Steel fabricators weld short runs of frames, tanks and brackets that are too large or too varied for a fixed robot cell, and they can't find enough welders. They need a portable welding cobot cart: a station that one person pushes to the job, with a six-axis collaborative arm, its control, MIG/MAG equipment and gas on board. A welder teaches it by guiding the tool by hand.

For large work the arm must come off the cart and hold on to the steel without drilling, now and then on an upright face. Anyone pinned by the arm must be freed without tools, even with the mains off. There should be room for 20 kg of helmet and hand tools.

The maker is a welding-automation specialist selling through dealers, who do the repairs and want whole units to swap. It has machining, sheet-metal, welding, coating and assembly shops. Foundries, moulders, forges, extruders, platers and board assemblers are within reach.

The cart must take a 40-litre cylinder (219 mm across, 1,430 mm high), a 350 A source (680 × 330 × 550 mm, 45 kg), 15 kg wire spools, and tools to ISO 9409-1-50-4-M6.

| Target | Limit |
|---|---|
| Yearly volume | 200 |
| Payload | 5 kg |
| Reach, first axis to tool flange | at least 700 mm |
| Repeats a taught point | within 0.1 mm |
| Arm put back on the cart, error at full reach | within 0.5 mm |
| Arm ready to lift off, with its foot and torch | 40 kg |
| Station, full cylinder and spool | 350 kg |
| Length × width, leads stowed | 2,000 × 900 mm |
| Work in front of or beside the cart | up to 2 m away |
| Supply for the arm | 220 V, 1.1 kW |
| Air at the arm | 6 bar |
| Arm's sealing | IP65 |
| Maker's cost | €18,000 |

---

**Loads first**

The worst case is the arm stretched level with 5 kg, its centre 100 mm beyond the flange. I estimate 12.6 kg of links beyond the second joint, J2, at a mean 0.41 m. J2 then holds 49 N × 0.875 m + 124 N × 0.41 m = 94 N m. This sizes the joints and the arm's foot.

**1. Fitting the station into 2,000 × 900**

Controller, source and cylinder in one line behind the arm's deck need about 1,880 mm of frame. With the arm's 390 mm overhang and the pendant behind, that is over 2,300 mm. So source and controller stand side by side, the feeder sits on the source, and the cylinder takes the near rear corner. The frame becomes 1,320 × 680.

The frame is 44.45 × 2.4 mm square steel tube, welded. Bolted aluminium profile saves mass that, by estimate, the 350 kg limit doesn't ask for, and costs more. A sheet shelf over the controller takes the tools. It is closed, as small tools would fall through a port above the controller's cable entries; these are reached from the near side.

**2. A foot that grips the cart and the work alike**

Bolts need holes in the work, and electromagnets let go in a mains failure. I use three switchable permanent magnets of 2.5 kN, on a 118.5 mm radius, in the forks of an aluminium carrier. At 70% of their pull:

- tilt: 1,750 N × 0.178 m = 311 N m
- yaw, with friction 0.15 and the arm's 235 N: 5,485 N × 0.1185 m × 0.15 = 97 N m

On the magnets the controller therefore keeps J2 under 140 N m and J1 under 20 N m, level or upright. On an upright face J2's limit comes to about 217 N m of tilt at the poles. Level work would allow J1 65 N m, but an upright face leaves only 22 N m, and with one limit for both no tilt sensor has to tell them apart. J1's brake alone could put 1.5 N m × 121 = 182 N m on the foot and turn it. Every stop is therefore ramped before the brakes close, 0.8 s later. I estimate 7 kg m² about J1 at full stretch, so on the magnets J1 is also kept to 60 degrees a second, or 1.05 rad/s: on the level it then stops in 7 × 1.05 / 20 = 0.37 s.

The deck is 15.88 mm steel, as the magnets need at least 12 mm. Three studs in it enter the ground grooves between the poles with 0.05 mm of play. The error at full reach is 0.025 / 118.5 × 786 = 0.17 mm either way, or 0.33 mm from one end of the play to the other.

**3. Keeping 350 A out of the arm's earth wire**

The arm stands on the work that carries the welding current. A 2 mm laminate plate, four insulating bushes and two ceramic dowels part its foot from the carrier.

**4. Six hollow joints**

Cables outside the arm snag and burn, so every joint has a free bore. A frameless motor turns a hollow shaft into a strain wave gear, which has no backlash to spoil the 0.1 mm. A geared motor with a solid shaft would leave no way through.

| Joint | Holds, N m | Continuous, N m | Peak, N m |
|---|---|---|---|
| J1 | none on level work | 105 | 217 |
| J2 | 94 | 140 | 229 |
| J3 | 43 | 63 | 113 |
| J4 | 15 | 23 | 56 |
| J5 | 12 | 29 | 70 |
| J6, load 100 mm off axis | 5 | 14 | 30 |

Each rating is the weaker of motor and gear. At J2 the next smaller gear allows 64 N m on average and the next smaller motor gives 0.75 × 161 × 0.7 = 84 N m, so both fail. Ten M6 screws on a 56 mm circle, at 9 kN each and friction 0.15, carry 378 N m into the upper arm. The gear's crossed roller bearing carries the link.

Each joint is a cartridge, built and run in on the bench, so a dealer swaps it whole. One board reads code rings on motor and output.

**5. Light links at 200 a year**

Base and links are sand cast in A356; the links have 4.5 mm walls. Die casting tools don't pay at this volume, and milling hollow links from billet wastes most of the metal. At its closed waist, about 100 mm across, the upper arm sees 229 N m / 32,800 mm³ = 7 MPa. The cover openings are weaker and need a load test.

**6. Sealing against dust and jets**

Six PC-ABS covers close the links' openings. Their 2 mm foam gaskets are squeezed to 1.35 mm against solid collars, so the screws never clamp foam. A turned ring at each joint carries a lip seal and squeezes an O-ring.

**7. Torch and hand guiding**

A bar on the flange carries the torch to one side and a guiding handle on a force sensor below. Dowels at both bracket seats and a pin in the torch clamp keep the tool point when the torch is changed. The thick torch cable runs outside over a post on the elbow, as no bore takes its 28 mm.

**8. Leads for work 2 m away**

- The arm's cable has 3.4 m free beyond its tie on the frame.
- The feeder lifts off three pins and takes 3.8 m of hose package along.
- The work lead is 3.95 m.

Spare turns lie on the deck or hang on hooks. Inside the arm, two wire looms and, as far as the elbow, a 6 × 4 mm air hose run through the bores, with loose coils that take up the turns.

**9. Freeing a person**

Three recessed buttons on the base open the brakes of J1, J2 and J3 one by one, fed from the controller's buffer battery. A link freed at J2 or J3, or on an upright face at J1, sinks, if slowly, so it must be held up while its button is pressed; whether one helper can do both has to be tested. A hand caught by J4, J5 or J6 stays caught, so these need such buttons too, on the arm itself; room for their wires in the bores has to be checked.

**Making**

- Sand cast, milled, painted: base and five links.
- Moulded: covers and winding liners.
- Turned: joint rings, motor housings, shafts, output flanges, cable tubes, shields, bushes, tool flange, spacer, handle, locating studs.
- Milled from plate, sheet or bar: carrier, cheeks, torch bar, bracket, clamp, insulating plate, bar catches.
- Sawn: 25 frame tubes, welded in a jig and powder coated.
- Plasma or laser cut: deck, castor plates, floor, shelf, panel, bars, hooks, pendant cradle, cable post, and the arm's lid, connector plate and retaining plates.
- Cut from foam sheet: gaskets.
- From a board assembler: encoder boards.
- Bought: gears, motors, brakes, bearings, seals, magnets, castors, controller, source, feeder, torch, sensor, pendant.

**Assembly**

1. Weld and coat the frame; fit deck, studs and castors.
2. Build the six cartridges and set their code rings with a feeler gauge.
3. Build the arm from the base up: cartridge, ring, next link, screwed through the cover openings.
4. Thread and plug the looms; close the covers.
5. Join magnets, carrier, insulating plate and arm; set them over the studs.
6. Fit torch holder, sensor, handle, torch and cable post.
7. Load controller, source, feeder, spool and cylinder; close the bars; hang up the leads.

For service the covers come off first. The looms part at plugs in the upper arm.

**Check**

| Target | Verdict |
|---|---|
| 200 a year | the processes suit it; the shops' hours are to be worked out |
| Cylinder, source, spool, tool flange | met: 231 mm between the cage's posts for 219, 708 × 391 mm for the source's 680 × 330, a hub for 15 kg spools, four M6 on 50 mm |
| Collaborative, guided by hand | not shown: speeds and contact forces to be worked out to ISO/TS 15066, then tested with the guiding force |
| 5 kg payload | met on level work; J2 uses 94 of 140 N m |
| Reach 700 mm | met by the arm, 786 mm; see the hose limit below |
| Taught point 0.1 mm | to be tested |
| Return to the cart 0.5 mm | to be tested; the play allows 0.33 mm, or 0.47 mm with the widest groove |
| Lift-off mass 40 kg | met by estimate: arm 24, foot 6, tool 3 kg |
| Station 350 kg | not shown yet: 309 kg and about 10 kg of leads leave under a tenth, and the cylinder's 55 kg may lack its 14 kg of argon; to be weighed full |
| 2,000 × 900 mm | met, about 1,800 × 810 with arm, pendant and hung leads |
| Work 2 m away | met with the feeder on the floor beside the arm, though in front of the cart its hose package has under 0.2 m to spare; to be tested for raised work |
| 220 V, 1.1 kW | met by the controller's rating |
| Air 6 bar | hose and couplings fitted; to be tested |
| IP65 | to be tested |
| Freeing a person | missed at J4 to J6 without their buttons; J1 to J3 to be tested |
| Holding on to the steel | missed on plate under 12 mm, as nothing yet keeps the drives off when the grip is weak; grip and reach on upright faces to be tested |
| Tools 20 kg; one person pushing 339 to 353 kg, with leads and tools, on 63 mm wheels | to be tested |
| Cost €18,000 | not costed, which must be done before release; served by sand castings, tube frame and bought drives |

Trade-offs, the first three still open:

- With the feeder on the cart, the torch hose limits J1 to −20 to 60 degrees and the wrist to a quarter turn each way, and stops J2 leaning forward. That leaves about 470 mm of reach. Farther welds need the feeder set down, and the buyer has still to be asked whether that will do.
- On an upright face, J1 would have to hold about 94 N m at full stretch, above its 20 N m limit. The arm must work drawn in there, on a safety line through the carrier's eye. On the level, 65 N m would still hold at a friction of 0.1, or 175 N a magnet. Upright, the arm, its foot and 5 kg, 35 kg in all, take 114 N of that, which leaves (175 − 114) × 3 × 0.1185 = 22 N m. J1's limit lies below this, but by under a tenth, and each kilogram of hanging leads takes 1.2 N m more, so the grip has to be tested with the leads on before release. The controller stops the whole arm before holding it takes J1 to the limit, and what J1 holds is missing from its stopping ramp; how far and how fast the arm can then reach has to be tested.
- Work thinner than 12 mm weakens the magnets' grip, and the arm could come down. Each magnet needs a sensor, insulated from it so that no welding current gets into the arm, that keeps the drives off below the 1,750 N reckoned with; which plates pass has to be tested.
- Six cover moulds are dear at 200 a year.

Not in the model below yet, and each holds up its release:

- release buttons for J4 to J6
- grip sensors on the magnets

design.py (build123d, millimetres) builds the pieces and their assembly, and ends with product, the parts list, where each made piece names the folder of its shop programs. Its other words: bodies: what moves as one, the first standing still; joins: how the copies of a body hold; joints: a tree, each at 0 in the pose drawn; after: joints that move first; holds_by: the pair that keeps a setting, or hand, or load; stops: copies that meet at the end of a range; couples: gears, screws, belts and cables; rolls: how it runs on the floor; cables: drawn only; order: each copy with the way it comes from, and how far; show: about six seconds of the product at work; along: threaded on before the wire is fixed; yearly: how many are made in a year; spec: the ratings, loads, sizes and flows of such a product; drives: what moves each axis; tools: tool points with their payload; unit: two parts of one bought reducer or screw; harnesses: wires and cables with their ends, holds and runs, cut to length. Part 1 of 5:

FILE: design.py
"""Portable welding cobot cart: a six-axis arm on a magnetic base, with controller, source, feeder and cylinder."""

import math
from functools import cache
from types import SimpleNamespace as Sizes

from build123d import *


# ---------------------------------------------------------------- Cart
CART_L, CART_W = 1320, 680
TUBE, TUBE_WALL, TUBE_R = 44.45, 2.4, 3
PLATE_T, FLOOR_T, SHELF_T = 15.88, 3.04, 1.9
CASTOR_H = 102
CHASSIS_Z = CASTOR_H + PLATE_T
CHASSIS_TOP = CHASSIS_Z + TUBE
DECK_TOP = CHASSIS_TOP + PLATE_T
FLOOR_TOP = CHASSIS_TOP + FLOOR_T
FRAME_X, FRAME_TOP = 523, 648  # front face and top of the equipment frame
CAGE_X, CAGE_TOP, CAGE_W = 1000, 884, 289  # cylinder cage; the side shelf is as wide

# ---------------------------------------------------------------- Arm
ARM_X, ARM_Y, FOOT_Z = 158, -184, 236
BASE_H = 188  # foot to the J1 seam
SHOULDER_H = 280  # foot to J2
UPPER_ARM, FOREARM, WRIST_OFFSET, WRIST_L = 320, 330, 130, 125
J2_SEAM, J3_SEAM, J4_SEAM, J5_SEAM, J6_SEAM = 125, 114, 138, 77, 107  # from the axis before, along each axis
J2_Z = FOOT_Z + SHOULDER_H
J3_Z = J2_Z + UPPER_ARM
WRIST_X = ARM_X - FOREARM
SEAM_GAP = 1
WALL, COVER_WALL = 4.5, 3  # castings and covers
GASKET_T, GASKET_GAP = 2, 1.35  # closed-cell foam, squeezed by a third against a solid stop


def frame(origin, z, x):
    return Plane(origin=origin, z_dir=z, x_dir=x).location


# Each joint's frame lies in its seam: z toward the output, x toward the incoming harness, but at J6 away from it.
JOINT = {
    1: frame((ARM_X, ARM_Y, FOOT_Z + BASE_H), (0, 0, 1), (1, 0, 0)),
    2: frame((ARM_X, ARM_Y + J2_SEAM, J2_Z), (0, 1, 0), (0, 0, -1)),
    3: frame((ARM_X, ARM_Y + J3_SEAM, J3_Z), (0, -1, 0), (0, 0, -1)),
    4: frame((ARM_X - J4_SEAM, ARM_Y, J3_Z), (-1, 0, 0), (0, 1, 0)),
    5: frame((WRIST_X, ARM_Y + J5_SEAM, J3_Z), (0, 1, 0), (1, 0, 0)),
    6: frame((WRIST_X, ARM_Y + WRIST_OFFSET, J3_Z - J6_SEAM), (0, 0, -1), (0, 1, 0)),
}

# ---------------------------------------------------------------- Fasteners and fits
# The screws of the arm, the tool and the castors go in with a medium, sealing threadlocker. It cracks PC-ABS and ABS, so those of the covers
# and the key pad have a nylon patch (DIN 267-28) and go in dry; the earth screws go in dry too, on their serrated washers.
PITCH = {2: 0.4, 2.5: 0.45, 3: 0.5, 4: 0.7, 5: 0.8, 6: 1, 8: 1.25}
TAP_DRILL = {2: 1.6, 2.5: 2.05, 3: 2.5, 4: 3.3, 5: 4.2, 6: 5, 8: 6.8}
CLEAR = {2: 2.4, 2.5: 2.7, 3: 3.4, 4: 4.5, 5: 5.5, 6: 6.6, 8: 9}
COUNTERBORE = {2: 4.4, 2.5: 4.8, 3: 6, 4: 7.5, 5: 9.5, 6: 11, 8: 14}
CAP_HEAD = {2: (3.8, 1.5), 2.5: (4.5, 2), 3: (5.5, 2.5), 4: (7, 3), 5: (8.5, 4), 6: (10, 5), 8: (13, 6)}  # ISO 4762: head, key
BUTTON_HEAD = {3: (5.7, 1.65, 2), 4: (7.6, 2.2, 2.5), 5: (9.5, 2.75, 3)}  # ISO 7380: head, height, key
SUNK_HEAD = 2.24  # ISO 10642, in diameters
LOCK_WASHER = {4: (4.3, 8, 0.5), 5: (5.3, 10, 0.6)}  # DIN 6798 A: bore, outside, thickness; drawn without its teeth
SLIP, BOND = 0.03, 0.05  # on the diameter
EDGE = 0.4  # lead-in on turned edges
EDGE_BREAK = 0.4  # ground on both sides of the cart's plates, sheets and bars, which are too large to tumble, and sunk in open holes
POINT = 0.3  # a drill's point, in diameters
MOULD_DRAFT = math.tan(math.radians(1))
CUT = Mode.SUBTRACT


# ---------------------------------------------------------------- Features
def ring_of(pcd, count, start=0):
    """Places on a bolt circle."""
    turns = [math.radians(start + 360 * k / count) for k in range(count)]
    return [(pcd / 2 * math.cos(t), pcd / 2 * math.sin(t)) for t in turns]


def polar(radius, angle):
    return ring_of(2 * radius, 1, angle)[0]


def grid(xs, ys):
    return [(x, y) for x in xs for y in ys]


def mirrored(spots):
    """The same spots, seen in a frame that is turned over about x."""
    return [(x, -y) for x, y in spots]


def both(size):
    return (-size, size)


def rod(d, z0, z1, mode=Mode.ADD, at=((0, 0),)):
    """Cylinders along z."""
    add([Solid.make_cylinder(d / 2, abs(z1 - z0), Plane((x, y, min(z0, z1)))) for x, y in at], mode=mode)


def bore(d, z0, z1, at=((0, 0),)):
    rod(d, z0, z1, CUT, at)


def block(x0, x1, y0, y1, z0, z1, mode=Mode.ADD, r=0, along=Axis.Z):
    """A box between limits, with the edges along one axis rounded."""
    box = Solid.make_box(abs(x1 - x0), abs(y1 - y0), abs(z1 - z0), Plane((min(x0, x1), min(y0, y1), min(z0, z1))))
    add(box.fillet(r, box.edges().filter_by(along)) if r else box, mode=mode)


def outline(points):
    """A flat face from corners (x, y) or (x, y, radius)."""
    face = Face(Wire.make_polygon([p[:2] for p in points]))
    for x, y, radius in (p for p in points if len(p) == 3):
        face = face.fillet_2d(radius, [face.vertices().sort_by_distance((x, y, 0))[0]])
    return face


def prism(points, z0, z1, mode=Mode.ADD, plane=Plane.XY):
    add(Solid.extrude(plane.offset(z0) * outline(points), plane.z_dir * (z1 - z0)), mode=mode)


def spun(points):
    """A section of (radius, z) or (radius, z, rounding), revolved about z."""
    return Solid.revolve(Plane.XZ * outline(points), 360, Axis.Z)


def turned(points, mode=Mode.ADD):
    add(spun(points), mode=mode)


def eased(points, size=EDGE):
    """The section with a chamfer on each square outside corner."""
    sense = sum(a[0] * b[1] - b[0] * a[1] for a, b in zip(points, points[1:] + points[:1]))
    out = []
    for before, here, after in zip(points[-1:] + points, points, points[1:] + points[:1]):
        corner = Vector(*here[:2])
        back, on = Vector(*before[:2]) - corner, Vector(*after[:2]) - corner
        if len(here) == 2 and here[0] > 0 and abs(back.dot(on)) < 1e-6 and on.cross(back).Z * sense > 0:
            leg = min(size, 0.4 * back.length, 0.4 * on.length)
            out += [tuple(corner + way.normalized() * leg)[:2] for way in (back, on)]
        else:
            out.append(here)
    return out


def drilled(d, top, depth, at=((0, 0),), way=-1):
    """Blind holes from z = top, with the drill's point."""
    end = top + way * depth
    hole = spun([(0, top), (d / 2, top), (d / 2, end), (0, end + way * POINT * d)])
    add([Pos(*p) * hole for p in at], mode=CUT)


def tapped(m, top, depth, at=((0, 0),), way=-1, spare=3):
    """Blind threads from z = top, drilled some pitches deeper."""
    core, end = TAP_DRILL[m] / 2, top + way * depth
    floor = end + way * spare * PITCH[m]
    hole = spun([(0, top), (m / 2, top), (m / 2, end), (core, end), (core, floor), (0, floor + way * POINT * 2 * core)])
    add([Pos(*p) * hole for p in at], mode=CUT)


def break_edges(plate):
    """Chamfers every edge of a flat plate's two faces, before its screw holes go in."""
    chamfer([edge for face in plate.faces().filter_by(Plane.XY) for edge in face.edges()], EDGE_BREAK)


def mouth(d):
    """Across the countersink that breaks a hole's edge."""
    return d + 2 * EDGE_BREAK


def countersink(d, top, at=((0, 0),), way=-1):
    """Cones of 90 degrees, d across at z = top."""
    with Locations(*at):
        turned([(0, top), (d / 2, top), (0, top + way * d / 2)], CUT)


def piped(d, points, radius):
    """A round bar along corners in space, bent to one radius."""
    with BuildLine() as path:
        FilletPolyline(*points, radius=radius)
    way = path.wire()
    return Solid.sweep(Face(Wire.make_circle(d / 2, Plane(origin=way @ 0, z_dir=way % 0))), way)


# ---------------------------------------------------------------- Standard parts
@cache
def cap_screw(m, length):
    head, key = CAP_HEAD[m]
    with BuildPart() as screw:
        turned([(0, -length), (m / 2 - 0.3, -length), (m / 2, 0.3 - length), (m / 2, 0), (head / 2, 0), (head / 2, 0.9 * m), (0.45 * head, m), (0, m)])
        prism(ring_of(key / math.cos(math.pi / 6), 6), 0.45 * m, m, CUT)
    return screw.part


@cache
def button_screw(m, length):
    head, height, key = BUTTON_HEAD[m]
    with BuildPart() as screw:
        turned([(0, -length), (m / 2, -length), (m / 2, 0), (head / 2, 0), (head / 2, 0.2 * height), (0.4 * head, 0.7 * height), (0.24 * head, height), (0, height)])
        prism(ring_of(key / math.cos(math.pi / 6), 6), 0.4 * height, height, CUT)
    return screw.part


@cache
def sunk_screw(m, length):
    """ISO 10642, from the top of its head."""
    head = SUNK_HEAD * m
    with BuildPart() as screw:
        turned([(0, -length), (m / 2, -length), (m / 2, (m - head) / 2), (head / 2, 0), (0, 0)])
        prism(ring_of(0.6 * m / math.cos(math.pi / 6), 6), -0.38 * m, 0, CUT)
    return screw.part


@cache
def set_screw(m, length):
    """ISO 4026, from its top face."""
    with BuildPart() as screw:
        turned([(0, -length), (m / 2 - 0.3, -length), (m / 2, 0.3 - length), (m / 2, 0), (0, 0)])
        prism(ring_of(m / 2 / math.cos(math.pi / 6), 6), -0.6 * m, 0, CUT)
    return screw.part


@cache
def shoulder_screw(d, length, m):
    """ISO 7379, from the face that its shoulder seats on."""
    with BuildPart() as screw:
        turned([(0, -1.9 * m), (m / 2, -1.9 * m), (m / 2, -2), (0.37 * m, -2), (0.37 * m, 0), (d / 2, 0), (d / 2, length), (m, length), (m, length + 0.9 * m), (0, length + 0.9 * m)])
        prism(ring_of(0.6 * m / math.cos(math.pi / 6), 6), length + 0.4 * m, length + m, CUT)
    return screw.part


@cache
def hexagon_nut(m, flats, height):
    with BuildPart() as nut:
        prism(ring_of(flats / math.cos(math.pi / 6), 6), 0, height)
        bore(m, 0, height)
    return nut.part


def lock_washer(m):
    inner, outer, t = LOCK_WASHER[m]
    return sleeve(inner, outer, 0, t)


@cache
def dowel(d, length):
    with BuildPart() as pin:
        turned(eased([(0, 0), (d / 2, 0), (d / 2, length), (0, length)]))
    return pin.part


@cache
def sleeve(inner, outer, z0, z1):
    with BuildPart() as ring:
        turned(eased([(inner / 2, z0), (outer / 2, z0), (outer / 2, z1), (inner / 2, z1)], 0.3))
    return ring.part


# ---------------------------------------------------------------- Joint cartridges, all
# In a joint's frame. A frameless motor turns a hollow shaft, whose nose carries the wave generator of a hat-type
# strain wave gear. The flexspline is screwed to the link before, the circular spline carries the output flange.
FACE, SPLINE_Z, SPIGOT_H, NECK_H = 6, -3, 2.5, 5  # link face, circular spline's face, pilot, neck of the ring
BRIM, FRONT_W, SPRING_H, REAR_W, BACK_WALL = 2.5, 4, 1, 7, 10
BEARING_LIP, BEARING_NIP = 1.8, 0.03  # the rear bearing stands proud of its pocket, so that the brake's flange clamps it against the lip
PILLAR_LOW, PILLAR_HIGH, BOARD_T, RETAINER_T, SPOKE_W = 8, 10, 1.6, 1.52, 7
CHIP_H, READ_GAP, MAGNET_H = 0.9, 0.4, 4.7  # a code ring turns close over its sensor; it slides on its seat, and is set on a feeler gauge
STACK_PLAY = 1  # gear, housing, brake, pillars and board add up within 0.8: room before the tube's end, and travel of each code ring to its shoulder
SET_SCREW, SET_SCREW_L, SET_SCREW_Z, SET_SCREW_ANGLES = 2.5, 6, 2.7, (45, -45)
PILLAR_ANGLES, PHASE_ANGLE, EARTH_ANGLE, BUS_ANGLE, COIL_ANGLE = (60, 300, 180), 90, 150, 238, 274
RELEASE_ANGLE = 204  # of the large board's plug for its release button, and of the small board's own button
COIL_INSET = 6.8  # of the brake's plug, from the board's rim
PHASE_HOLE, BAY_W, EARTH_TAP = 3.4, 9, 6.5  # brake and board have two bays: for the motor's plug, and for the earth pillar
BUS_NETS = ("+24V", "GND", "BUS_A", "BUS_B", "BRAKE_24V", "SCREEN")
BRAKE_SEAT_T, BRAKE_HUB_L, O_RING = 10, 10, 1
SHIELD_T, SHIELD_SEAT, INPUT_SEAL_W = 1.5, 1.5, 4
TRACK_W, TRACK_CASE, TRACK_HRC = 6, 0.7, 55  # the shaft is induction hardened under the input seal's lip
WINDING_AIR, LINER_T, LINER_GAP = 2.5, 1.2, 0.3  # the front end winding stands clear of metal, the rear one lies in a liner
TUBE_BUSH_L, TUBE_BUSH_PLAY, TUBE_BUSH_FLOAT = 3.5, 0.08, 0.25  # length; play on the tube, and in the retainer
KEY_W, KEY_L, KEY_SEAT, KEY_WAY = 2, 6, 1.2, 1  # DIN 6885 A: width and height, length, depth in the shaft and in the hub
RING_SCREW, RING_THREAD = 2.5, 6
HOLD_SCREW, HOLD_SCREW_L, HOLD_TIP = 2, 16, 0.5  # two hold the gear on its housing while the cartridge is out of the arm; the tips stay short of the casting
# snap: groove, thickness and width of the snap ring SW for that seat. magnet_d and read_r: nonius code ring of 32 pole pairs, 2 or 1.5 wide, and its sensor
LARGE = dict(family="large", motor_d=70, gap_d=51, rotor_bore=40, winding=4, rear=(35, 47), brake_d=68, brake_h=16, brake_seat=32, snap=(30.8, 1.5, 2.3),
             disc_d=50, rear_pcd=58, magnet_seat=30, magnet_d=45, read_r=18.4, board_d=75, board_hole=27.5, bush_d=29, bus_radii=(32.3, 26.5), flange_t=5, tie_w=11, earth_r=33, earth_l=40)
SMALL = dict(family="small", motor_d=50, gap_d=36, rotor_bore=28, winding=3, rear=(25, 37), brake_d=50, brake_h=13, brake_seat=22, snap=(21.2, 1.2, 2),
             disc_d=35, rear_pcd=43, magnet_seat=20, magnet_d=34.5, read_r=13.5, board_d=56, board_hole=18, bush_d=20, bus_radii=(24.7, 20.1), flange_t=4, tie_w=7, earth_r=24.5, earth_l=35)


def cartridge(**sizes):
    """A joint size, with the levels that follow from its parts."""
    d = Sizes(**sizes)
    d.back = SPLINE_Z - d.gear_l
    d.seat = d.back - d.flange_t
    d.nose = d.back + 1
    d.body_d = d.cam_seat + 3
    d.stack_top = d.nose - SHIELD_T - WINDING_AIR - d.winding
    d.stack_end = d.stack_top - d.stack
    d.floor = d.stack_end - d.winding - LINER_GAP - LINER_T
    d.rear_face = d.floor - BACK_WALL
    d.bearing_top = d.rear_face + REAR_W
    d.hub_end = d.rear_face - BRAKE_HUB_L
    d.brake_back = d.rear_face - d.brake_h
    d.board_z = d.brake_back - PILLAR_LOW
    d.board_top = d.board_z - BOARD_T
    d.motor_ring_z = d.board_z + CHIP_H + READ_GAP
    d.output_ring_z = d.board_top - CHIP_H - READ_GAP
    d.retainer_z = d.board_top - PILLAR_HIGH
    d.tube_end = d.retainer_z + STACK_PLAY
    d.gear_tap = d.gear_screw_l - d.outer_t - d.flange_t + 1
    d.hold_seat = d.seat + HOLD_TIP + HOLD_SCREW_L
    return d


SIZE_25 = cartridge(**LARGE, size=25, gear_d=110, gear_l=34, outer_t=22, gear_pcd=102, gear_screw=4, gear_n=12, gear_screw_l=35, pitch_d=63.5,
                    spline_d=85, spline_pcd=77, spline_n=12, cam_w=9, cam_seat=32, input_seal=42, front=(30, 37), shaft_bore=27, tube=(22.1, 25.4), tube_seat=24.8, stack=18, can_d=80,
                    flange_d=90, seal_d=100, neck_d=106, spigot_d=40, link_pcd=56, link_screw=6, link_n=10, link_start=0, link_t=12, dowel=5, dowel_angle=90)
SIZE_20 = cartridge(**LARGE, size=20, gear_d=90, gear_l=29, outer_t=19, gear_pcd=84, gear_screw=3, gear_n=12, gear_screw_l=30, pitch_d=51,
                    spline_d=70, spline_pcd=62, spline_n=12, cam_w=8, cam_seat=27, input_seal=37, front=(25, 32), shaft_bore=21, tube=(15.75, 19.05), tube_seat=18.4, stack=10, can_d=77,
                    flange_d=75, seal_d=85, neck_d=90, spigot_d=34, link_pcd=46, link_screw=5, link_n=10, link_start=0, link_t=8, dowel=4, dowel_angle=90)
SIZE_17 = cartridge(**SMALL, size=17, gear_d=80, gear_l=26.5, outer_t=18, gear_pcd=74, gear_screw=3, gear_n=12, gear_screw_l=30, pitch_d=43,
                    spline_d=60, spline_pcd=54, spline_n=12, cam_w=7, cam_seat=22, input_seal=32, front=(20, 27), shaft_bore=17.5, tube=(12.57, 15.875), tube_seat=15.3, stack=14, can_d=58,
                    flange_d=65, seal_d=73, neck_d=78, spigot_d=28, link_pcd=38, link_screw=5, link_n=8, link_start=22.5, link_t=8, dowel=4, dowel_angle=0)
SIZE_14 = cartridge(**SMALL, size=14, gear_d=70, gear_l=23.5, outer_t=15, gear_pcd=64, gear_screw=3, gear_n=8, gear_screw_l=25, pitch_d=35.5,
                    spline_d=50, spline_pcd=44, spline_n=8, cam_w=6, cam_seat=19, input_seal=28, front=(17, 23), shaft_bore=14, tube=(9.4, 12.7), tube_seat=12, stack=14, can_d=58,
                    flange_d=55, seal_d=62, neck_d=66, spigot_d=22, link_pcd=42, link_screw=4, link_n=4, link_start=22.5, link_t=5, dowel=3, dowel_angle=67.5)
DRIVE = {1: SIZE_25, 2: SIZE_25, 3: SIZE_20, 4: SIZE_17, 5: SIZE_17, 6: SIZE_14}
RING = {1: (125, 20, 20), 2: (140, 22, 25), 3: (126, 20, 20), 4: (101, 24, 25), 5: (94, 17, 20), 6: (83, 17, 20)}  # outside, height, length of its screws


def gear_screws(d):
    return ring_of(d.gear_pcd, d.gear_n, 180 / d.gear_n)


def hold_screws(d):
    return ring_of(d.gear_pcd - 1, 2, 90)


def ring_screws(d):
    return ring_of(d.gear_d + 6.8, 4, 45)


def ring_screw_seat(joint):
    """Level of the heads, which lie in the seam under the next link."""
    return RING[joint][2] - RING_THREAD - RING[joint][1]


def keys(d):
    """Diameter of the seat and middle of the key, for wave generator and brake hub."""
    return [(d.cam_seat, SPLINE_Z - 0.6 - KEY_L / 2), (d.brake_seat, d.rear_face - 2 - KEY_L / 2)]


def key_place(seat, level):
    return frame((seat / 2 - KEY_SEAT, 0, level), (1, 0, 0), (0, 0, 1))


def parallel_key(height=KEY_W, width=KEY_W):
    with BuildPart() as key:
        with BuildSketch():
            SlotOverall(KEY_L, width)
        extrude(amount=height)
    return key.part


def keyway(seat, z0, z1):
    block(0, seat / 2 + KEY_WAY, -KEY_W / 2 - 0.01, KEY_W / 2 + 0.01, z0, z1, CUT)


def spline_screws(d):
    return ring_of(d.spline_pcd, d.spline_n)


def link_screws(d):
    return ring_of(d.link_pcd, d.link_n, d.link_start)


def link_dowel(d):
    return [polar(d.link_pcd / 2, d.dowel_angle)]


def brake_screws(d):
    return ring_of(d.rear_pcd, 3)


def pillars(d):
    return [polar(d.rear_pcd / 2, angle) for angle in PILLAR_ANGLES]


def phase_hole(d):
    return polar(d.rear_pcd / 2, PHASE_ANGLE)


def earth_pillar(d):
    return polar(d.earth_r, EARTH_ANGLE)


def bay_cuts(d, z0, z1, side=1):
    for angle in (PHASE_ANGLE, EARTH_ANGLE):
        with Locations(Rot(0, 0, side * angle)):
            block(d.rear_pcd / 2 - 3, d.board_d, -BAY_W / 2, BAY_W / 2, z0, z1, CUT, 2)


def set_screw_places():
    """In a code ring's frame, on its axis; z runs out along each hole."""
    return [frame((0, 0, SET_SCREW_Z), (*polar(1, angle), 0), (0, 0, 1)) for angle in SET_SCREW_ANGLES]


def spline_seat(d):
    """Level of the heads of the circular spline's screws, which lie under the link's face."""
    return FACE - d.gear_screw - 0.5


def motor_housing(d):
    outer, can, bore_r = d.gear_d / 2 - 0.1, (d.can_d - SLIP) / 2, (d.motor_d + BOND) / 2
    pocket, lip, recess = d.rear[1] / 2 - 0.008, d.rear[1] / 2 - BEARING_LIP, d.motor_d / 2 + SHIELD_SEAT
    shoulder, shield = d.bearing_top - BEARING_NIP, d.nose - SHIELD_T
    with BuildPart() as housing:
        turned(eased([(bore_r, shield), (recess, shield), (recess, d.nose), (can, d.nose), (can, d.back), (outer, d.back), (outer, d.seat), (can, d.seat), (can, d.rear_face),
                      (pocket, d.rear_face), (pocket, shoulder), (lip, shoulder), (lip, d.floor), (bore_r, d.floor)]))
        bore(CLEAR[d.gear_screw], d.seat, d.back, gear_screws(d))
        bore(HOLD_SCREW, d.seat, d.back, hold_screws(d))
        bore(3, d.rear_face, d.floor, brake_screws(d))
        bore(PHASE_HOLE, d.rear_face, d.floor, [phase_hole(d)])
        tapped(4, d.rear_face, EARTH_TAP, [earth_pillar(d)], 1, spare=2)
    return housing.part


def winding_liner(d):
    """Insulates the rear end winding from the housing; the stator's stack stops on its rim."""
    height, outer, inner, hole = d.stack_end - d.floor, d.motor_d / 2 - 0.1, d.motor_d / 2 - 2 + LINER_GAP + 0.2, d.gap_d / 2 - 1.5
    with BuildPart() as liner:
        turned([(hole, 0), (outer - height * MOULD_DRAFT, 0, 0.5), (outer, height), (inner, height), (inner - (height - LINER_T) * MOULD_DRAFT, LINER_T, 0.4), (hole, LINER_T)])
        bore(PHASE_HOLE - 0.4, 0, LINER_T, [phase_hole(d)])
    return liner.part


def shaft_steps(d):
    """Diameters and their lower ends, from the nose: bearing, wave generator, seal, collar, rotor, bearing, brake hub, code ring."""
    return [(d.front[0] + 0.01, SPLINE_Z), (d.cam_seat - SLIP, SPLINE_Z - 1 - d.cam_w), (d.body_d, d.stack_top + 2), (d.rotor_bore + 3, d.stack_top),
            (d.rotor_bore - SLIP, d.bearing_top), (d.rear[0] + 0.01, d.rear_face + 0.2), (d.brake_seat - SLIP, d.motor_ring_z + MAGNET_H + STACK_PLAY),
            (d.magnet_seat - SLIP, d.motor_ring_z + STACK_PLAY / 2)]


def shaft_section(d):
    z = SPLINE_Z + FRONT_W - 0.2
    points = [(d.shaft_bore / 2, z)]
    for dia, end in shaft_steps(d):
        points += [(dia / 2, z), (dia / 2, end)]
        z = end
    return eased(points + [(d.shaft_bore / 2, z)], 0.3)


def snap_groove(d):
    """Diameter and levels. Its ring holds the brake's hub, and with it the bearing, against the shaft's shoulder."""
    groove, thick, _ = d.snap
    return groove, d.hub_end - thick - 0.1, d.hub_end


def rotor_shaft(d):
    groove, low, high = snap_groove(d)
    with BuildPart() as shaft:
        turned(shaft_section(d))
        turned([(groove / 2, low), (d.brake_seat, low), (d.brake_seat, high), (groove / 2, high)], CUT)
        add([key_place(*key) * parallel_key(width=KEY_W - 0.02) for key in keys(d)], mode=CUT)
    return shaft.part


def grease_shield(d):
    """Closes the motor's room, and holds the shaft seal inside the flexspline; from its face toward the gear."""
    rim, seat, way = d.motor_d / 2 + SHIELD_SEAT - BOND / 2, d.input_seal / 2, d.body_d / 2 + 1
    with BuildPart() as shield:
        turned(eased([(way, -SHIELD_T), (rim, -SHIELD_T), (rim, 0), (seat + 2, 0), (seat + 2, INPUT_SEAL_W + 0.5), (seat, INPUT_SEAL_W + 0.5), (seat, 0), (way, 0)], 0.3))
    return shield.part


def face_seal_d(d):
    """Bore of the O-ring between the output flange and its link."""
    return d.flange_d - 3


def output_flange(d):
    outer, skirt, pocket, spigot = d.flange_d / 2, (d.spline_d + SLIP) / 2, d.front[1] / 2 + 0.005, (d.spigot_d - SLIP) / 2
    way, seat, top, spring = d.tube[0] / 2, d.tube_seat / 2, FACE + SPIGOT_H, SPLINE_Z + FRONT_W + SPRING_H
    step, groove = face_seal_d(d) / 2, FACE - 0.8 * O_RING
    with BuildPart() as flange:
        turned(eased([(way, top - 1), (way + 1, top), (spigot, top), (spigot, FACE), (step, FACE), (step, groove), (outer, groove), (outer, SPLINE_Z - 2.5),
                      (skirt, SPLINE_Z - 2.5), (skirt, SPLINE_Z),
                      (pocket, SPLINE_Z), (pocket, spring), (seat, spring), (seat, top - 1.5), (way, top - 1.5)]))
        bore(CLEAR[d.gear_screw], SPLINE_Z, FACE, spline_screws(d))
        bore(COUNTERBORE[d.gear_screw], spline_seat(d), FACE, spline_screws(d))
        bore(d.link_screw, SPLINE_Z, FACE, link_screws(d))
        bore(d.dowel - 0.02, SPLINE_Z, FACE, link_dowel(d))
    return flange.part


def cable_tube(d):
    """Turns with the output, shields the wires from the rotor shaft and carries the output's code ring. Its top stops on the floor of the flange's seat."""
    way, outer, seat = d.tube[0] / 2, d.tube[1] / 2, (d.tube_seat - SLIP) / 2
    top, shoulder, ring_stop = FACE + SPIGOT_H - 1.5, SPLINE_Z + FRONT_W + SPRING_H, d.output_ring_z + STACK_PLAY
    with BuildPart() as tube:
        turned([(way, top - 0.2), (way + 0.2, top), (seat - 0.3, top), (seat, top - 0.3), (seat, shoulder), (outer, shoulder), (outer, ring_stop), (seat, ring_stop),
                (seat, d.tube_end + 0.2), (seat - 0.2, d.tube_end), (way + 0.4, d.tube_end), (way, d.tube_end + 0.4)])
    return tube.part


def tube_bush(d):
    """Steadies the tube's free end and gives the wires a round mouth; from the retainer's inner face, where it is shut in by its collar."""
    way, journal, nose = d.tube[0] / 2 - 0.15, (d.tube_seat - SLIP + TUBE_BUSH_PLAY) / 2, (d.bush_d - TUBE_BUSH_FLOAT) / 2
    mouth = -RETAINER_T - 1.5
    with BuildPart() as bush:
        turned(eased([(way, mouth, 2.5), (nose, mouth), (nose, 0), (nose + 1.5, 0), (nose + 1.5, TUBE_BUSH_L), (journal, TUBE_BUSH_L), (journal, 0), (way, 0)], 0.3))
    return bush.part


def joint_ring(joint):
    """Hides the gear's screws, holds the lip seal and squeezes an O-ring against the casting."""
    d, (outside, height, _) = DRIVE[joint], RING[joint]
    pilot, groove = (d.gear_d + SLIP) / 2, d.gear_d / 2 + 1.4 * O_RING
    with BuildPart() as ring:
        turned(eased([(groove, -height), (outside / 2, -height), (outside / 2, 0), (d.neck_d / 2, 0), (d.neck_d / 2, NECK_H), (d.seal_d / 2, NECK_H), (d.seal_d / 2, 0),
                      (d.flange_d / 2 + 1, 0), (d.flange_d / 2 + 1, -4), (pilot, -4), (pilot, 0.8 * O_RING - height), (groove, 0.8 * O_RING - height)], 0.3))
        bore(CLEAR[RING_SCREW], -height, 0, ring_screws(d))
        bore(COUNTERBORE[RING_SCREW], ring_screw_seat(joint), 0, ring_screws(d))
    return ring.part


def retainer_outline(d):
    """A hub for the tube's bush, a spoke to each pillar, and a band for the cable tie across the two front ones."""
    inner, outer = d.rear_pcd / 2 - 4.5, d.board_d / 2
    with BuildSketch() as band:
        with BuildLine():
            CenterArc((0, 0), (inner + outer) / 2, -PILLAR_ANGLES[0] - 3, 2 * PILLAR_ANGLES[0] + 6)
            offset(amount=(outer - inner) / 2)
        make_face()
        Circle(d.bush_d / 2 + 3.5)
        for x, y in pillars(d):
            SlotCenterPoint((x / 2, y / 2), (x, y), SPOKE_W)
        Circle(d.bush_d / 2, mode=CUT)
        with Locations(*pillars(d)):
            Circle(CLEAR[3] / 2, mode=CUT)
        with Locations(*[((inner + outer) / 2, y) for y in both(d.tie_w / 2)]):
            SlotOverall(5, 2, mode=CUT)
    return band.sketch


def retainer(d):
    with BuildPart() as plate:
        extrude(retainer_outline(d), RETAINER_T)
    return plate.part


def encoder_board(d):
    """It is fitted with its top to the back; the brake's leads come through the notch in its rim."""
    with BuildPart() as board:
        rod(d.board_d, 0, BOARD_T)
        bore(d.board_hole, 0, BOARD_T)
        bore(3.2, 0, BOARD_T, pillars(d))
        bay_cuts(d, 0, BOARD_T, -1)
        with Locations(Rot(0, 0, -COIL_ANGLE)):
            block(d.board_d / 2 - 2.5, d.board_d, -2, 2, 0, BOARD_T, CUT, 1)
    return board.part


# Bought parts of the cartridges; teeth, balls, rollers and windings are left out
def flexspline(d):
    teeth = d.pitch_d / 2
    with BuildPart() as hat:
        turned([(teeth - 0.7, SPLINE_Z - 1), (teeth, SPLINE_Z - 1), (teeth, d.back + BRIM), (d.gear_d / 2 - 0.1, d.back + BRIM), (d.gear_d / 2 - 0.1, d.back),
                (d.can_d / 2, d.back), (d.can_d / 2, d.back + 1.7), (teeth - 0.7, d.back + 1.7)])
        bore(CLEAR[d.gear_screw], d.back, d.back + BRIM, gear_screws(d))
        bore(CLEAR[HOLD_SCREW], d.back, d.back + BRIM, hold_screws(d))
    return hat.part


def race(d, gap):
    """The V of the crossed rollers, where the two rings meet."""
    r, z = d.spline_d / 2 + gap, d.back + (BRIM + d.outer_t) / 2
    return [(r, z - 3), (r + 2.5, z), (r, z + 3)]


def outer_ring(d):
    inner, low, top = d.spline_d / 2 + 0.05, d.back + BRIM, d.back + d.outer_t
    with BuildPart() as ring:
        turned(eased([(inner, low), *race(d, 0.05), (inner, top), (d.gear_d / 2, top), (d.gear_d / 2, low)]))
        bore(CLEAR[d.gear_screw], low, top, gear_screws(d))
        bore(CLEAR[HOLD_SCREW], low, top, hold_screws(d))
        bore(COUNTERBORE[HOLD_SCREW], d.hold_seat, top, hold_screws(d))
    return ring.part


def circular_spline(d):
    teeth, low, outer, mesh = d.pitch_d / 2 + 0.05, d.back + BRIM + 1, d.spline_d / 2, SPLINE_Z - 2 - d.cam_w
    with BuildPart() as ring:
        turned(eased([(teeth, SPLINE_Z), (teeth, mesh), (teeth + 1.5, mesh), (teeth + 1.5, low), (outer, low), *race(d, 0), (outer, SPLINE_Z)]))
        bore(d.gear_screw, SPLINE_Z - 9, SPLINE_Z, spline_screws(d))
    return ring.part


def wave_generator(d):
    with BuildPart() as cam:
        add(sleeve(d.cam_seat, d.pitch_d - 1.5, SPLINE_Z - 1 - d.cam_w, SPLINE_Z - 1))
        keyway(d.cam_seat, SPLINE_Z - 1 - d.cam_w, SPLINE_Z - 1)
    return cam.part


def stator(d):
    outer, inner, top, end = d.motor_d / 2, d.gap_d / 2, d.stack, 0
    with BuildPart() as wound:
        turned([(inner, top), (inner + 0.5, top), (inner + 0.5, top + d.winding, 1), (outer - 2, top + d.winding, 1), (outer - 2, top), (outer, top),
                (outer, end), (outer - 2, end), (outer - 2, end - d.winding, 1), (inner + 0.5, end - d.winding, 1), (inner + 0.5, end), (inner, end)])
    return wound.part


def rotor(d):
    return sleeve(d.rotor_bore, d.gap_d - 1.2, 0, d.stack)


def bearing_ring(sizes, width, outer):
    """One ring of a ball bearing; the outer one includes balls and shields."""
    bore_r, outside = sizes[0] / 2, sizes[1] / 2
    split = bore_r + 0.32 * (outside - bore_r)
    groove = [(split, 0.3 * width), (split - 0.4, 0.5 * width), (split, 0.7 * width)]
    with BuildPart() as ring:
        if outer:
            land = outside - 0.32 * (outside - bore_r)
            turned([(split + 0.02, 0.3), *[(r + 0.02, z) for r, z in groove], (split + 0.02, width - 0.3), (land, width - 0.3), (land, width), (outside - 0.2, width),
                    (outside, width - 0.2), (outside, 0.2), (outside - 0.2, 0), (land, 0), (land, 0.3)])
        else:
            turned([(bore_r + 0.2, 0), (split, 0), *groove, (split, width), (bore_r + 0.2, width), (bore_r, width - 0.2), (bore_r, 0.2)])
    return ring.part


def wave_spring(d):
    """Drawn at its fitted height."""
    with BuildPart() as spring:
        rod(d.front[1] - 0.4, 0, SPRING_H)
        bore(d.front[1] - 3.4, 0, SPRING_H)
    return spring.part


def brake_body(d):
    """Flange, armature, springs and coil; in the frame of its mounting face."""
    hub, disc, recess = d.brake_seat / 2 + 3.5, d.disc_d / 2 + 0.5, d.rear[1] / 2 - BEARING_LIP
    with BuildPart() as body:
        turned(eased([(hub, -0.5), (recess, -0.5), (recess, 0), (d.brake_d / 2, 0), (d.brake_d / 2, -d.brake_h), (hub, -d.brake_h), (hub, -4.1), (disc, -4.1), (disc, -1.9), (hub, -1.9)], 0.2))
        bore(CLEAR[3], 0, -d.brake_h, brake_screws(d))
        bore(COUNTERBORE[3], -BRAKE_SEAT_T, -d.brake_h, brake_screws(d))
        bore(3, 7 - d.brake_h, -d.brake_h, pillars(d))
        bay_cuts(d, 0, -d.brake_h)
    return body.part


def brake_disc(d):
    """The disc floats on the splines of its hub; they are drawn as one"""
    seat, hub = d.brake_seat / 2, d.brake_seat / 2 + 2.5
    with BuildPart() as disc:
        turned(eased([(seat, 0), (hub, 0), (hub, -2), (d.disc_d / 2, -2), (d.disc_d / 2, -4), (hub, -4), (hub, -BRAKE_HUB_L), (seat, -BRAKE_HUB_L)], 0.3))
        keyway(d.brake_seat, 0, -BRAKE_HUB_L)
    return disc.part


def snap_ring(d):
    groove, thick, width = d.snap
    with BuildPart() as ring:
        rod(groove + 2 * width, -thick, 0)
        bore(groove, -thick, 0)
        block(-groove, 0, -1.5, 1.5, -thick, 0, CUT)
    return ring.part


def input_seal(d):
    """Its lip faces the grease."""
    shaft, outer, top = d.body_d / 2, d.input_seal / 2 + 0.1, INPUT_SEAL_W
    with BuildPart() as seal:
        turned([(outer, 0), (outer, top), (outer - 1, top), (outer - 1, 1.2), (shaft + 1.3, 1.2), (shaft + 0.8, top - 0.6), (shaft - 0.2, top - 0.6), (shaft - 0.2, top - 1.1), (shaft + 0.6, 0)])
    return seal.part


def lip_seal(d):
    shaft, outer = d.flange_d / 2, d.seal_d / 2 + 0.1
    with BuildPart() as seal:
        turned([(outer, 0), (outer, NECK_H), (shaft + 1, NECK_H), (shaft + 1, 3.2), (shaft - 0.3, 2), (shaft - 0.3, 1.4), (shaft + 1.6, 1.4), (shaft + 1.8, 3.8), (outer - 1.2, 3.8), (outer - 1.2, 0)])
    return seal.part


def o_ring(inside):
    with BuildPart() as ring:
        Torus((inside + O_RING) / 2, O_RING / 2)
    return ring.part


@cache
def pillar(m, length, stud=6):
    """Hexagon pillar, with a stud below and a thread above."""
    with BuildPart() as post:
        prism(ring_of((m + 2) / math.cos(math.pi / 6), 6), 0, length)
        rod(m, -stud, 0)
        bore(m, length - 5.5, length)
    return post.part


def make_motor_housing_25():
    return motor_housing(SIZE_25)


def make_motor_housing_20():
    return motor_housing(SIZE_20)


def make_motor_housing_17():
    return motor_housing(SIZE_17)


def make_motor_housing_14():
    return motor_housing(SIZE_14)


def make_rotor_shaft_25():
    return rotor_shaft(SIZE_25)


def make_rotor_shaft_20():
    return rotor_shaft(SIZE_20)


def make_rotor_shaft_17():
    return rotor_shaft(SIZE_17)


def make_rotor_shaft_14():
    return rotor_shaft(SIZE_14)


def make_grease_shield_25():
    return grease_shield(SIZE_25)


def make_grease_shield_20():
    return grease_shield(SIZE_20)


def make_grease_shield_17():
    return grease_shield(SIZE_17)


def make_grease_shield_14():
    return grease_shield(SIZE_14)


def make_output_flange_25():
    return output_flange(SIZE_25)


def make_output_flange_20():
    return output_flange(SIZE_20)


def make_output_flange_17():
    return output_flange(SIZE_17)


def make_output_flange_14():
    return output_flange(SIZE_14)


def make_cable_tube_25():
    return cable_tube(SIZE_25)


def make_cable_tube_20():
    return cable_tube(SIZE_20)


def make_cable_tube_17():
    return cable_tube(SIZE_17)


def make_cable_tube_14():
    return cable_tube(SIZE_14)


def make_j1_ring():
    return joint_ring(1)


def make_j2_ring():
    return joint_ring(2)


def make_j3_ring():
    return joint_ring(3)


def make_j4_ring():
    return joint_ring(4)


def make_j5_ring():
    return joint_ring(5)


def make_j6_ring():
    return joint_ring(6)


def make_large_retainer():
    return retainer(SIZE_25)


def make_small_retainer():
    return retainer(SIZE_17)


def make_large_encoder_board():
    return encoder_board(SIZE_25)


def make_small_encoder_board():
    return encoder_board(SIZE_17)


def make_large_winding_liner():
    return winding_liner(SIZE_25)


def make_small_winding_liner():
    return winding_liner(SIZE_17)


def make_tube_bush_25():
    return tube_bush(SIZE_25)


def make_tube_bush_20():
    return tube_bush(SIZE_20)


def make_tube_bush_17():
    return tube_bush(SIZE_17)


def make_tube_bush_14():
    return tube_bush(SIZE_14)


def code_ring(d, seat):
    """A steel hub with two set screws; from the face that carries the magnetic tracks.
    Their field dies away within a pole's width, so each sensor sees only its own ring."""
    with BuildPart() as ring:
        add(sleeve(seat, d.magnet_d, 0, MAGNET_H))
        with Locations(*set_screw_places()):
            bore(SET_SCREW, 0, d.magnet_d)
    return ring.part


# ---------------------------------------------------------------- Links
# Each link lies in its own XY plane, which holds both its axes and is the casting's parting.
# A row is one section: its point on the inside of the bend, its point on the outside, its half width and its fullness.
# A cover lies beyond a plane (a point, and the angle of its normal); its screws stand along and across that plane.
COVER_SCREW, COVER_BOSS, COVER_SEAT, COVER_TAP, COVER_SINK = 3, 12, 4, 6.5, 6.5
COVER_COLLAR = 5.6  # stands through the gasket, so that each screw clamps solid plastic
COVER_BOSS_L = 12  # of the bosses in the castings, behind the rim
COVER_LAND, FLAT_COVERS = 0.8, ("Lower arm cover", "Elbow cover", "Forearm cover")  # their skin runs out flat, so their rim ends in a land that the melt fills
SPRUE_D, SPRUE_INSET = 3, 13  # the clipped end of the sprue stays inside each cover, inward of a middle screw
CORE_STOCK = 2  # left on faces and bores that are machined
SEAT_BOSS = 15  # metal behind a cartridge's seat
NOTCH_W, NOTCH_DEPTH, NOTCH_L = 3.2, 2, 7
ZERO_ANGLE = {1: 180, 2: 90, 3: 90, 4: 90, 5: 90, 6: 90}
UPRIGHT = dict(z=(1, 0, 0), x=(0, 1, 0))
SHOULDER = Sizes(
    place=frame((ARM_X, ARM_Y, J2_Z), **UPRIGHT), turns_with=1, carries=2,
    rows=[(62.5, -91, -62.5, -91, 62.5, 2), (63, -86, -66, -58, 65, 2), (64, -81, -69, -23, 67, 2), (65.5, -77, -70, 12, 69, 2.05),
          (67.5, -74, -65, 46, 70, 2.1), (70, -72, -48, 75, 70, 2.15), (73, -71, -21, 95, 70, 2.15), (77, -70.3, 11, 102, 70, 2.15),
          (83, -70, 45, 97, 70, 2.1), (92, -70, 76, 84, 70, 2), (103, -70, 103, 70, 70, 2)],
    covers={"Shoulder cover": Sizes(at=(0, 6), normal=135, screws=[(-92, 33), (-35, 60), (30, 58), (83, 0)])})
UPPER = Sizes(
    place=SHOULDER.place, turns_with=2, carries=3,
    rows=[(126, 70, 126, -70, 70, 2), (131, 70, 154, -70, 70, 2), (136, 71, 182, -66, 69, 2), (140, 73, 209, -54, 67, 2.05),
          (143, 76, 231, -32, 65, 2.1), (146, 80, 245, -2, 62, 2.1), (148, 86, 251, 34, 58, 2.1), (150, 97, 254, 72, 54, 2.1),
          (152, 121, 255, 113, 51, 2.1), (153, 157, 256, 157, 50, 2.1), (153, 196, 256, 202, 50, 2.1), (152, 229, 257, 247, 52, 2.1),
          (151, 243, 258, 288, 55, 2.1), (149, 249, 257, 325, 58, 2.1), (147, 252.5, 247, 362, 60, 2.15), (145, 254.5, 223, 389, 62, 2.2),
          (142, 256, 192, 399, 64, 2.2), (138, 257, 161, 395, 65, 2.15), (134, 257, 134, 383, 63, 2)],
    covers={"Lower arm cover": Sizes(at=(202, 0), normal=-28, screws=[(-60, 28), (10, 52), (89.5, 21.5)]),
            "Upper arm cover": Sizes(at=(210, 332), normal=38, screws=[(-58, 27), (0, 51), (62, 31)])})
ELBOW = Sizes(
    place=Location((ARM_X, ARM_Y, J3_Z)), turns_with=3, carries=4,
    rows=[(-55, 113, 55, 113, 55, 2), (-55, 94, 56, 88, 54.5, 2), (-55, 78, 62, 62, 53, 2), (-55.4, 68, 74, 37, 52, 2.05),
          (-56, 62, 83, 8, 52, 2.1), (-58, 58, 77, -23, 52, 2.15), (-60, 56, 54, -46, 52, 2.2), (-63, 54, 22, -52, 52, 2.2),
          (-67, 53, -12, -52, 52, 2.2), (-73, 52, -44, -52, 52, 2.3), (-82, 52, -72, -52, 52, 2.9), (-96, 52, -95, -52, 52, 3),
          (-114, 50.5, -114, -50.5, 50.5, 2)],
    covers={"Elbow cover": Sizes(at=(0, -12), normal=-62, screws=[(-72, 0), (20, 42), (-36, 39), (70, 27)])})
FORE = Sizes(
    place=ELBOW.place, turns_with=4, carries=5,
    rows=[(-139, 50.5, -139, -50.5, 50.5, 2), (-170, 50, -172, -50, 50, 2), (-202, 49, -207, -49.5, 49.5, 2), (-232, 48, -242, -49, 49, 2),
          (-256, 48, -277, -48, 48, 2), (-269, 48, -310, -48, 48, 2.05), (-275, 49, -340, -45, 48, 2.1), (-278, 50.5, -364, -30, 48, 2.15),
          (-280.5, 52.5, -376, -4, 48, 2.1), (-282, 55.5, -378, 27, 47.5, 2.05), (-283, 60, -377, 60, 47, 2)],
    covers={"Forearm cover": Sizes(at=(-330, 3), normal=-118, screws=[(-31, 30), (46, 38), (97, 0)])})
WRIST = Sizes(
    place=frame((WRIST_X, ARM_Y, J3_Z), **UPRIGHT), turns_with=5, carries=6,
    rows=[(78, -47, 78, 47, 47, 2), (81, -47.2, 100, 48, 47, 2), (83.5, -48, 123, 50, 47, 2.05), (85.5, -49.5, 147, 46, 47, 2.1),
          (87, -51.5, 166, 31, 47, 2.15), (88, -54.5, 175, 7, 46, 2.1), (88.3, -59, 175, -19, 45, 2.05), (88.5, -66, 173, -44, 43, 2),
          (88.5, -76, 172, -67, 42, 2), (88.5, -90, 171.5, -90, 41.5, 2)],
    covers={"Wrist cover": Sizes(at=(134, 6), normal=42, screws=[(-39, 25), (0, 37.5), (37, 25)])})


def section(inner, outer, half, fullness):
    """A rounded outline from the inner to the outer point; fullness 2 is an ellipse, 3 nearly a rounded square."""
    middle, along, points = (inner + outer) / 2, (inner - outer) / 2, []
    for c, s in ring_of(2, 24):
        size = (abs(c) ** fullness + abs(s) ** fullness) ** (-1 / fullness)
        points.append(middle + (along * c + Vector(0, 0, half * s)) * size)
    ways = [(8 * (points[(k + 1) % 24] - points[k - 1]) - points[(k + 2) % 24] + points[k - 2]) / 12 for k in range(24)]
    thirds = [[(k + i) % 24 for i in range(9)] for k in (0, 8, 16)]
    return Wire([Edge.make_spline([points[k] for k in run], [ways[run[0]], ways[run[-1]]], parameters=list(range(9)), scale=False) for run in thirds])


def lofted(rows, wall=0):
    """The link's outer body, or with a wall the room inside it."""
    ends = [(Vector(*row[:2]), Vector(*row[2:4])) for row in rows]
    sections = []
    for k, ((inner, outer), row) in enumerate(zip(ends, rows)):
        across = (outer - inner).normalized()
        run = (ends[min(k + 1, len(rows) - 1)][1] - ends[max(k - 1, 0)][1]).normalized()
        slant = max(abs(run.cross(across).Z), 0.7)
        sections.append(section(inner + across * wall, outer - across * wall / slant, row[4] - wall, row[5]))
    return Solid.make_loft(sections)


def port(link, joint):
    """A joint's frame in the link's own coordinates."""
    return link.place.inverse() * JOINT[joint]


def cover_plane(cover):
    c, s = polar(1, cover.normal)
    return Plane((*cover.at, 0), x_dir=(-s, c, 0), z_dir=(c, s, 0))


def cover_screws(cover):
    return [(along, side * across) for along, across in cover.screws for side in ((1, -1) if across else (1,))]


def spot_d(d):
    """The face that the heads of a link's screws bear on; a disc cutter reaches it through the pilot bore."""
    return d.link_pcd + CAP_HEAD[d.link_screw][0] + 1


def zero_notch(joint, radius, z0, z1, depth=NOTCH_DEPTH):
    """In a joint's frame. A blade lies in the notches on both sides of the ring when the axis stands at zero."""
    with Locations(Rot(0, 0, ZERO_ANGLE[joint])):
        block(radius - depth, radius + 8, -NOTCH_W / 2, NOTCH_W / 2, z0, z1, CUT, NOTCH_W / 2 - 0.05)


def flange_cuts(d, thickness):
    """What a link needs to sit on an output flange: recess for the ring's neck, pilot, screw holes and dowel hole."""
    top = FACE + thickness
    recess, pilot = d.neck_d / 2 + 0.5, d.spigot_d / 2
    turned([(0, 0), (recess, 0), (recess, FACE), (pilot + EDGE, FACE), (pilot, FACE + EDGE), (pilot, top), (0, top)], CUT)
    bore(CLEAR[d.link_screw], FACE, top, link_screws(d))
    bore(d.dowel + 0.02, FACE, top, link_dowel(d))

def seat_cuts(joint):
    """What a casting needs to take a cartridge: counterbore, seat, pilot bore and tapped holes."""
    d = DRIVE[joint]
    wide, pilot = d.gear_d / 2 + 0.25, d.can_d / 2
    end = d.seat - SEAT_BOSS - 1
    turned([(0, 0), (wide, 0), (wide, d.seat), (pilot + EDGE, d.seat), (pilot, d.seat - EDGE), (pilot, end), (0, end)], CUT)
    tapped(d.gear_screw, d.seat, d.gear_tap, gear_screws(d))
    tapped(RING_SCREW, -RING[joint][1], RING_THREAD + 1, ring_screws(d))


# Pads on the links, in link coordinates
# A bar with two tapped holes, for a hose clip, stands on each flank of the upper arm, and above and below the forearm
CLIP_PAD, CLIP_PITCH, CLIP_TAP = (28, 9), 18, 5
FLANK_AT, FLANK_Z, FOREARM_AT, FOREARM_Z = (200, 140), 58, (-297, 3), 52
FLANK_HOLES, FOREARM_HOLES = [(FLANK_AT[0] + x, FLANK_AT[1]) for x in both(CLIP_PITCH / 2)], [(FOREARM_AT[0], FOREARM_AT[1] + y) for y in both(CLIP_PITCH / 2)]
POST_HOLES, POST_Z, POST_TAP, POST_PAD = [(-98, 0), (-78, 0)], 54, 8.5, (-110, -64, 16)  # the cable post's seat on the elbow
USER_X, USER_Y, USER_WALL = -200, 52, 10  # user socket on the forearm's far side
USER_HALF, USER_R = 13, 10  # its pad: half the width, and the corners
AIR_AT, AIR_Z = (10, 44), -54  # air coupling under the elbow
BRIDGE_D, BRIDGE_L, BRIDGE_H = 7, 32, 17  # a bridge for a cable tie, cast on an inside wall
HOSE_BRIDGE, WIRE_BRIDGE = (236, 115), (237, 200)  # in the upper arm, for the air hose and for the wires
HOSE_POST, HOSE_POST_L = polar(SIZE_25.link_pcd / 2, 270), 35  # pillar for its tie in the shoulder, in the frame of J1
USER_PLANE = Plane((0, USER_Y, 0), x_dir=(1, 0, 0), z_dir=(0, 1, 0))


def pad(x0, x1, y0, y1, z0, z1, r, draft=3, edge=0):
    """A drafted boss that rises from z0 to z1, where its edge may be broken."""
    spread = abs(z1 - z0) * math.tan(math.radians(draft))
    top = [(z1 - math.copysign(edge, z1 - z0), 0), (z1, -edge)] if edge else [(z1, 0)]
    levels = [Pos(0, 0, z) * outline([(x0 - g, y0 - g, r + g), (x1 + g, y0 - g, r + g), (x1 + g, y1 + g, r + g), (x0 - g, y1 + g, r + g)]) for z, g in ((z0, spread), *top)]
    return Solid.make_loft([level.outer_wire() for level in levels], ruled=True)


def pads(link, stock=0):
    """Bosses that stand out of the link's skin."""
    length, width = CLIP_PAD
    if link is UPPER:
        return [Pos(*FLANK_AT) * pad(-length / 2, length / 2, -width / 2, width / 2, s * 47, s * FLANK_Z, 2) for s in (1, -1)]
    if link is ELBOW:
        x0, x1, half = POST_PAD
        return [pad(x0, x1, -half, half, 46, POST_Z, 6), Pos(*AIR_AT) * spun([(0, -47), (12, -47), (11, AIR_Z), (0, AIR_Z)])]
    if link is FORE:
        bars = [Pos(*FOREARM_AT) * pad(-width / 2, width / 2, -length / 2, length / 2, s * 44.5, s * FOREARM_Z, 2) for s in (1, -1)]
        return bars + [USER_PLANE * pad(USER_X - USER_HALF, USER_X + USER_HALF, -USER_HALF, USER_HALF, -9, stock, USER_R, 8, 0 if stock else EDGE_BREAK)]
    return []


def tie_bridge():
    """Along x; its legs reach along z, into the wall."""
    half = BRIDGE_L / 2
    return piped(BRIDGE_D, [(-half, 0, BRIDGE_H), (-half, 0, 0), (half, 0, 0), (half, 0, BRIDGE_H)], BRIDGE_D)


def link_room(link):
    """The inside, as the core leaves it."""
    before, after = DRIVE[link.turns_with], DRIVE[link.carries]
    with BuildPart() as room:
        add(lofted(link.rows, WALL))
        with Locations(port(link, link.turns_with)):
            bore(RING[link.turns_with][0] + 30, -5, FACE + before.link_t + CORE_STOCK)
        with Locations(port(link, link.carries)):
            bore(RING[link.carries][0] + (40 if link in (SHOULDER, UPPER) else 20), after.seat - SEAT_BOSS, 5)
        for cover in link.covers.values():
            with Locations(cover_plane(cover)):
                bore(COVER_BOSS, -COVER_BOSS_L, 50, cover_screws(cover))
        with Locations(port(link, link.carries)):
            rod(after.can_d + 3, after.board_top, after.seat - SEAT_BOSS)
        if link is UPPER:
            for spot in (HOSE_BRIDGE, WIRE_BRIDGE):
                add(frame(spot, (1, 0, 0), (0, 1, 0)) * tie_bridge(), mode=CUT)
        if link is ELBOW:
            bore(14, 40, 60, POST_HOLES[1:])
            bore(22, AIR_Z, AIR_Z + USER_WALL, [AIR_AT])
        if link is FORE:
            block(USER_X - USER_HALF, USER_X + USER_HALF, USER_Y - USER_WALL, 60, -30, 30, CUT)
            for side in (1, -1):
                bore(CLIP_PAD[1], side * 41, side * 60, FOREARM_HOLES)
    return room.part


SHELLS = {}


def link_shell(link):
    """The hollow body, before the covers' openings are cut."""
    if link.carries not in SHELLS:
        with BuildPart() as shell:
            add(lofted(link.rows))
            for boss in pads(link):
                add(boss)
            add(link_room(link), mode=CUT)
        SHELLS[link.carries] = shell.part
    return SHELLS[link.carries]


def cover_space(cover, lift=0):
    """All that lies beyond a cover's plane, near that cover."""
    return cover_plane(cover).offset(lift) * Solid.make_box(270, 200, 110, Plane((-135, -100, 0)))


def link_casting(link):
    before = DRIVE[link.turns_with]
    with BuildPart() as casting:
        add(link_shell(link))
        for cover in link.covers.values():
            add(cover_space(cover), mode=CUT)
            with Locations(cover_plane(cover)):
                tapped(COVER_SCREW, 0, COVER_TAP, cover_screws(cover))
        with Locations(port(link, link.turns_with)):
            flange_cuts(before, before.link_t)
            bore(spot_d(before), FACE + before.link_t, FACE + before.link_t + CORE_STOCK + 1)
            zero_notch(link.turns_with, link.rows[0][4], 0, SEAM_GAP + NOTCH_L)
            if link is SHOULDER:
                bore(4, FACE, FACE + before.link_t, [HOSE_POST])
            if link in (UPPER, FORE):  # hands take hold of the long links, so the edge at their seam is broken
                rim = link.rows[0][4] - EDGE_BREAK
                turned([(rim - SEAM_GAP, 0), (rim + 2, 0), (rim + 2, SEAM_GAP + 2)], CUT)
        with Locations(port(link, link.carries)):
            seat_cuts(link.carries)
            zero_notch(link.carries, link.rows[-1][4], 0, -RING[link.carries][1] - NOTCH_L)
        if link is UPPER:
            for side in (1, -1):
                tapped(3, side * FLANK_Z, CLIP_TAP, FLANK_HOLES, -side)
                countersink(mouth(3), side * FLANK_Z, FLANK_HOLES, -side)
        if link is ELBOW:
            tapped(4, POST_Z, POST_TAP, POST_HOLES)
            bore(12, AIR_Z, AIR_Z + USER_WALL + 2, [AIR_AT])
        if link is FORE:
            for side in (1, -1):
                tapped(3, side * FOREARM_Z, CLIP_TAP, FOREARM_HOLES, -side)
                countersink(mouth(3), side * FOREARM_Z, FOREARM_HOLES, -side)
            with Locations(USER_PLANE):
                bore(16, 0, -USER_WALL - 2, [(USER_X, 0)])
    return casting.part


def cover_dome(link, name):
    """The cover's outer body with its screw wells, standing on its rim."""
    cover = link.covers[name]
    clear, well = CLEAR[COVER_SCREW] / 2, COVER_SINK / 2
    skin = cover_plane(cover).offset(GASKET_GAP).to_local_coords(lofted(link.rows) & cover_space(cover, GASKET_GAP))
    with BuildPart() as dome:
        add(skin)
        if name in FLAT_COVERS:
            split(bisect_by=Plane.XY.offset(COVER_LAND))
            extrude(skin.faces().filter_by(Plane.XY).sort_by(Axis.Z)[0], COVER_LAND, dir=(0, 0, 1))
        with Locations(*cover_screws(cover)):
            turned([(0, 0), (clear, 0), (clear + 0.05, COVER_SEAT), (well, COVER_SEAT), (well + 80 * MOULD_DRAFT, COVER_SEAT + 80), (0, COVER_SEAT + 80)], CUT)
    return dome.part


def sprue_at(cover):
    along, across = cover.screws[1]
    return (along, across - SPRUE_INSET)


def cover_room(link, name):
    """Its inside, between the bosses round the wells and the sprue's end."""
    cover = link.covers[name]
    with BuildPart() as room:
        add(cover_plane(cover).offset(GASKET_GAP).to_local_coords(lofted(link.rows, COVER_WALL) & cover_space(cover, GASKET_GAP)))
        with Locations(*cover_screws(cover)):
            turned([(0, 0), (COVER_BOSS / 2 - 0.5, 0), (COVER_BOSS / 2 - 0.5 + 80 * MOULD_DRAFT, 80), (0, 80)], CUT)
        with Locations(sprue_at(cover)):
            turned([(0, 0), (SPRUE_D / 2, 0), (SPRUE_D / 2 + 80 * MOULD_DRAFT, 80), (0, 80)], CUT)
    return room.part


def cover_collars(link, name):
    with BuildPart() as collars:
        rod(COVER_COLLAR, -GASKET_GAP, 0, at=cover_screws(link.covers[name]))
        bore(CLEAR[COVER_SCREW], -GASKET_GAP, 0, cover_screws(link.covers[name]))
        rod(SPRUE_D, -GASKET_GAP, 0, at=[sprue_at(link.covers[name])])
    return collars.part


def link_cover(link, name):
    with BuildPart() as cap:
        add(cover_dome(link, name))
        add(cover_room(link, name), mode=CUT)
        add(cover_collars(link, name))
    return cap.part
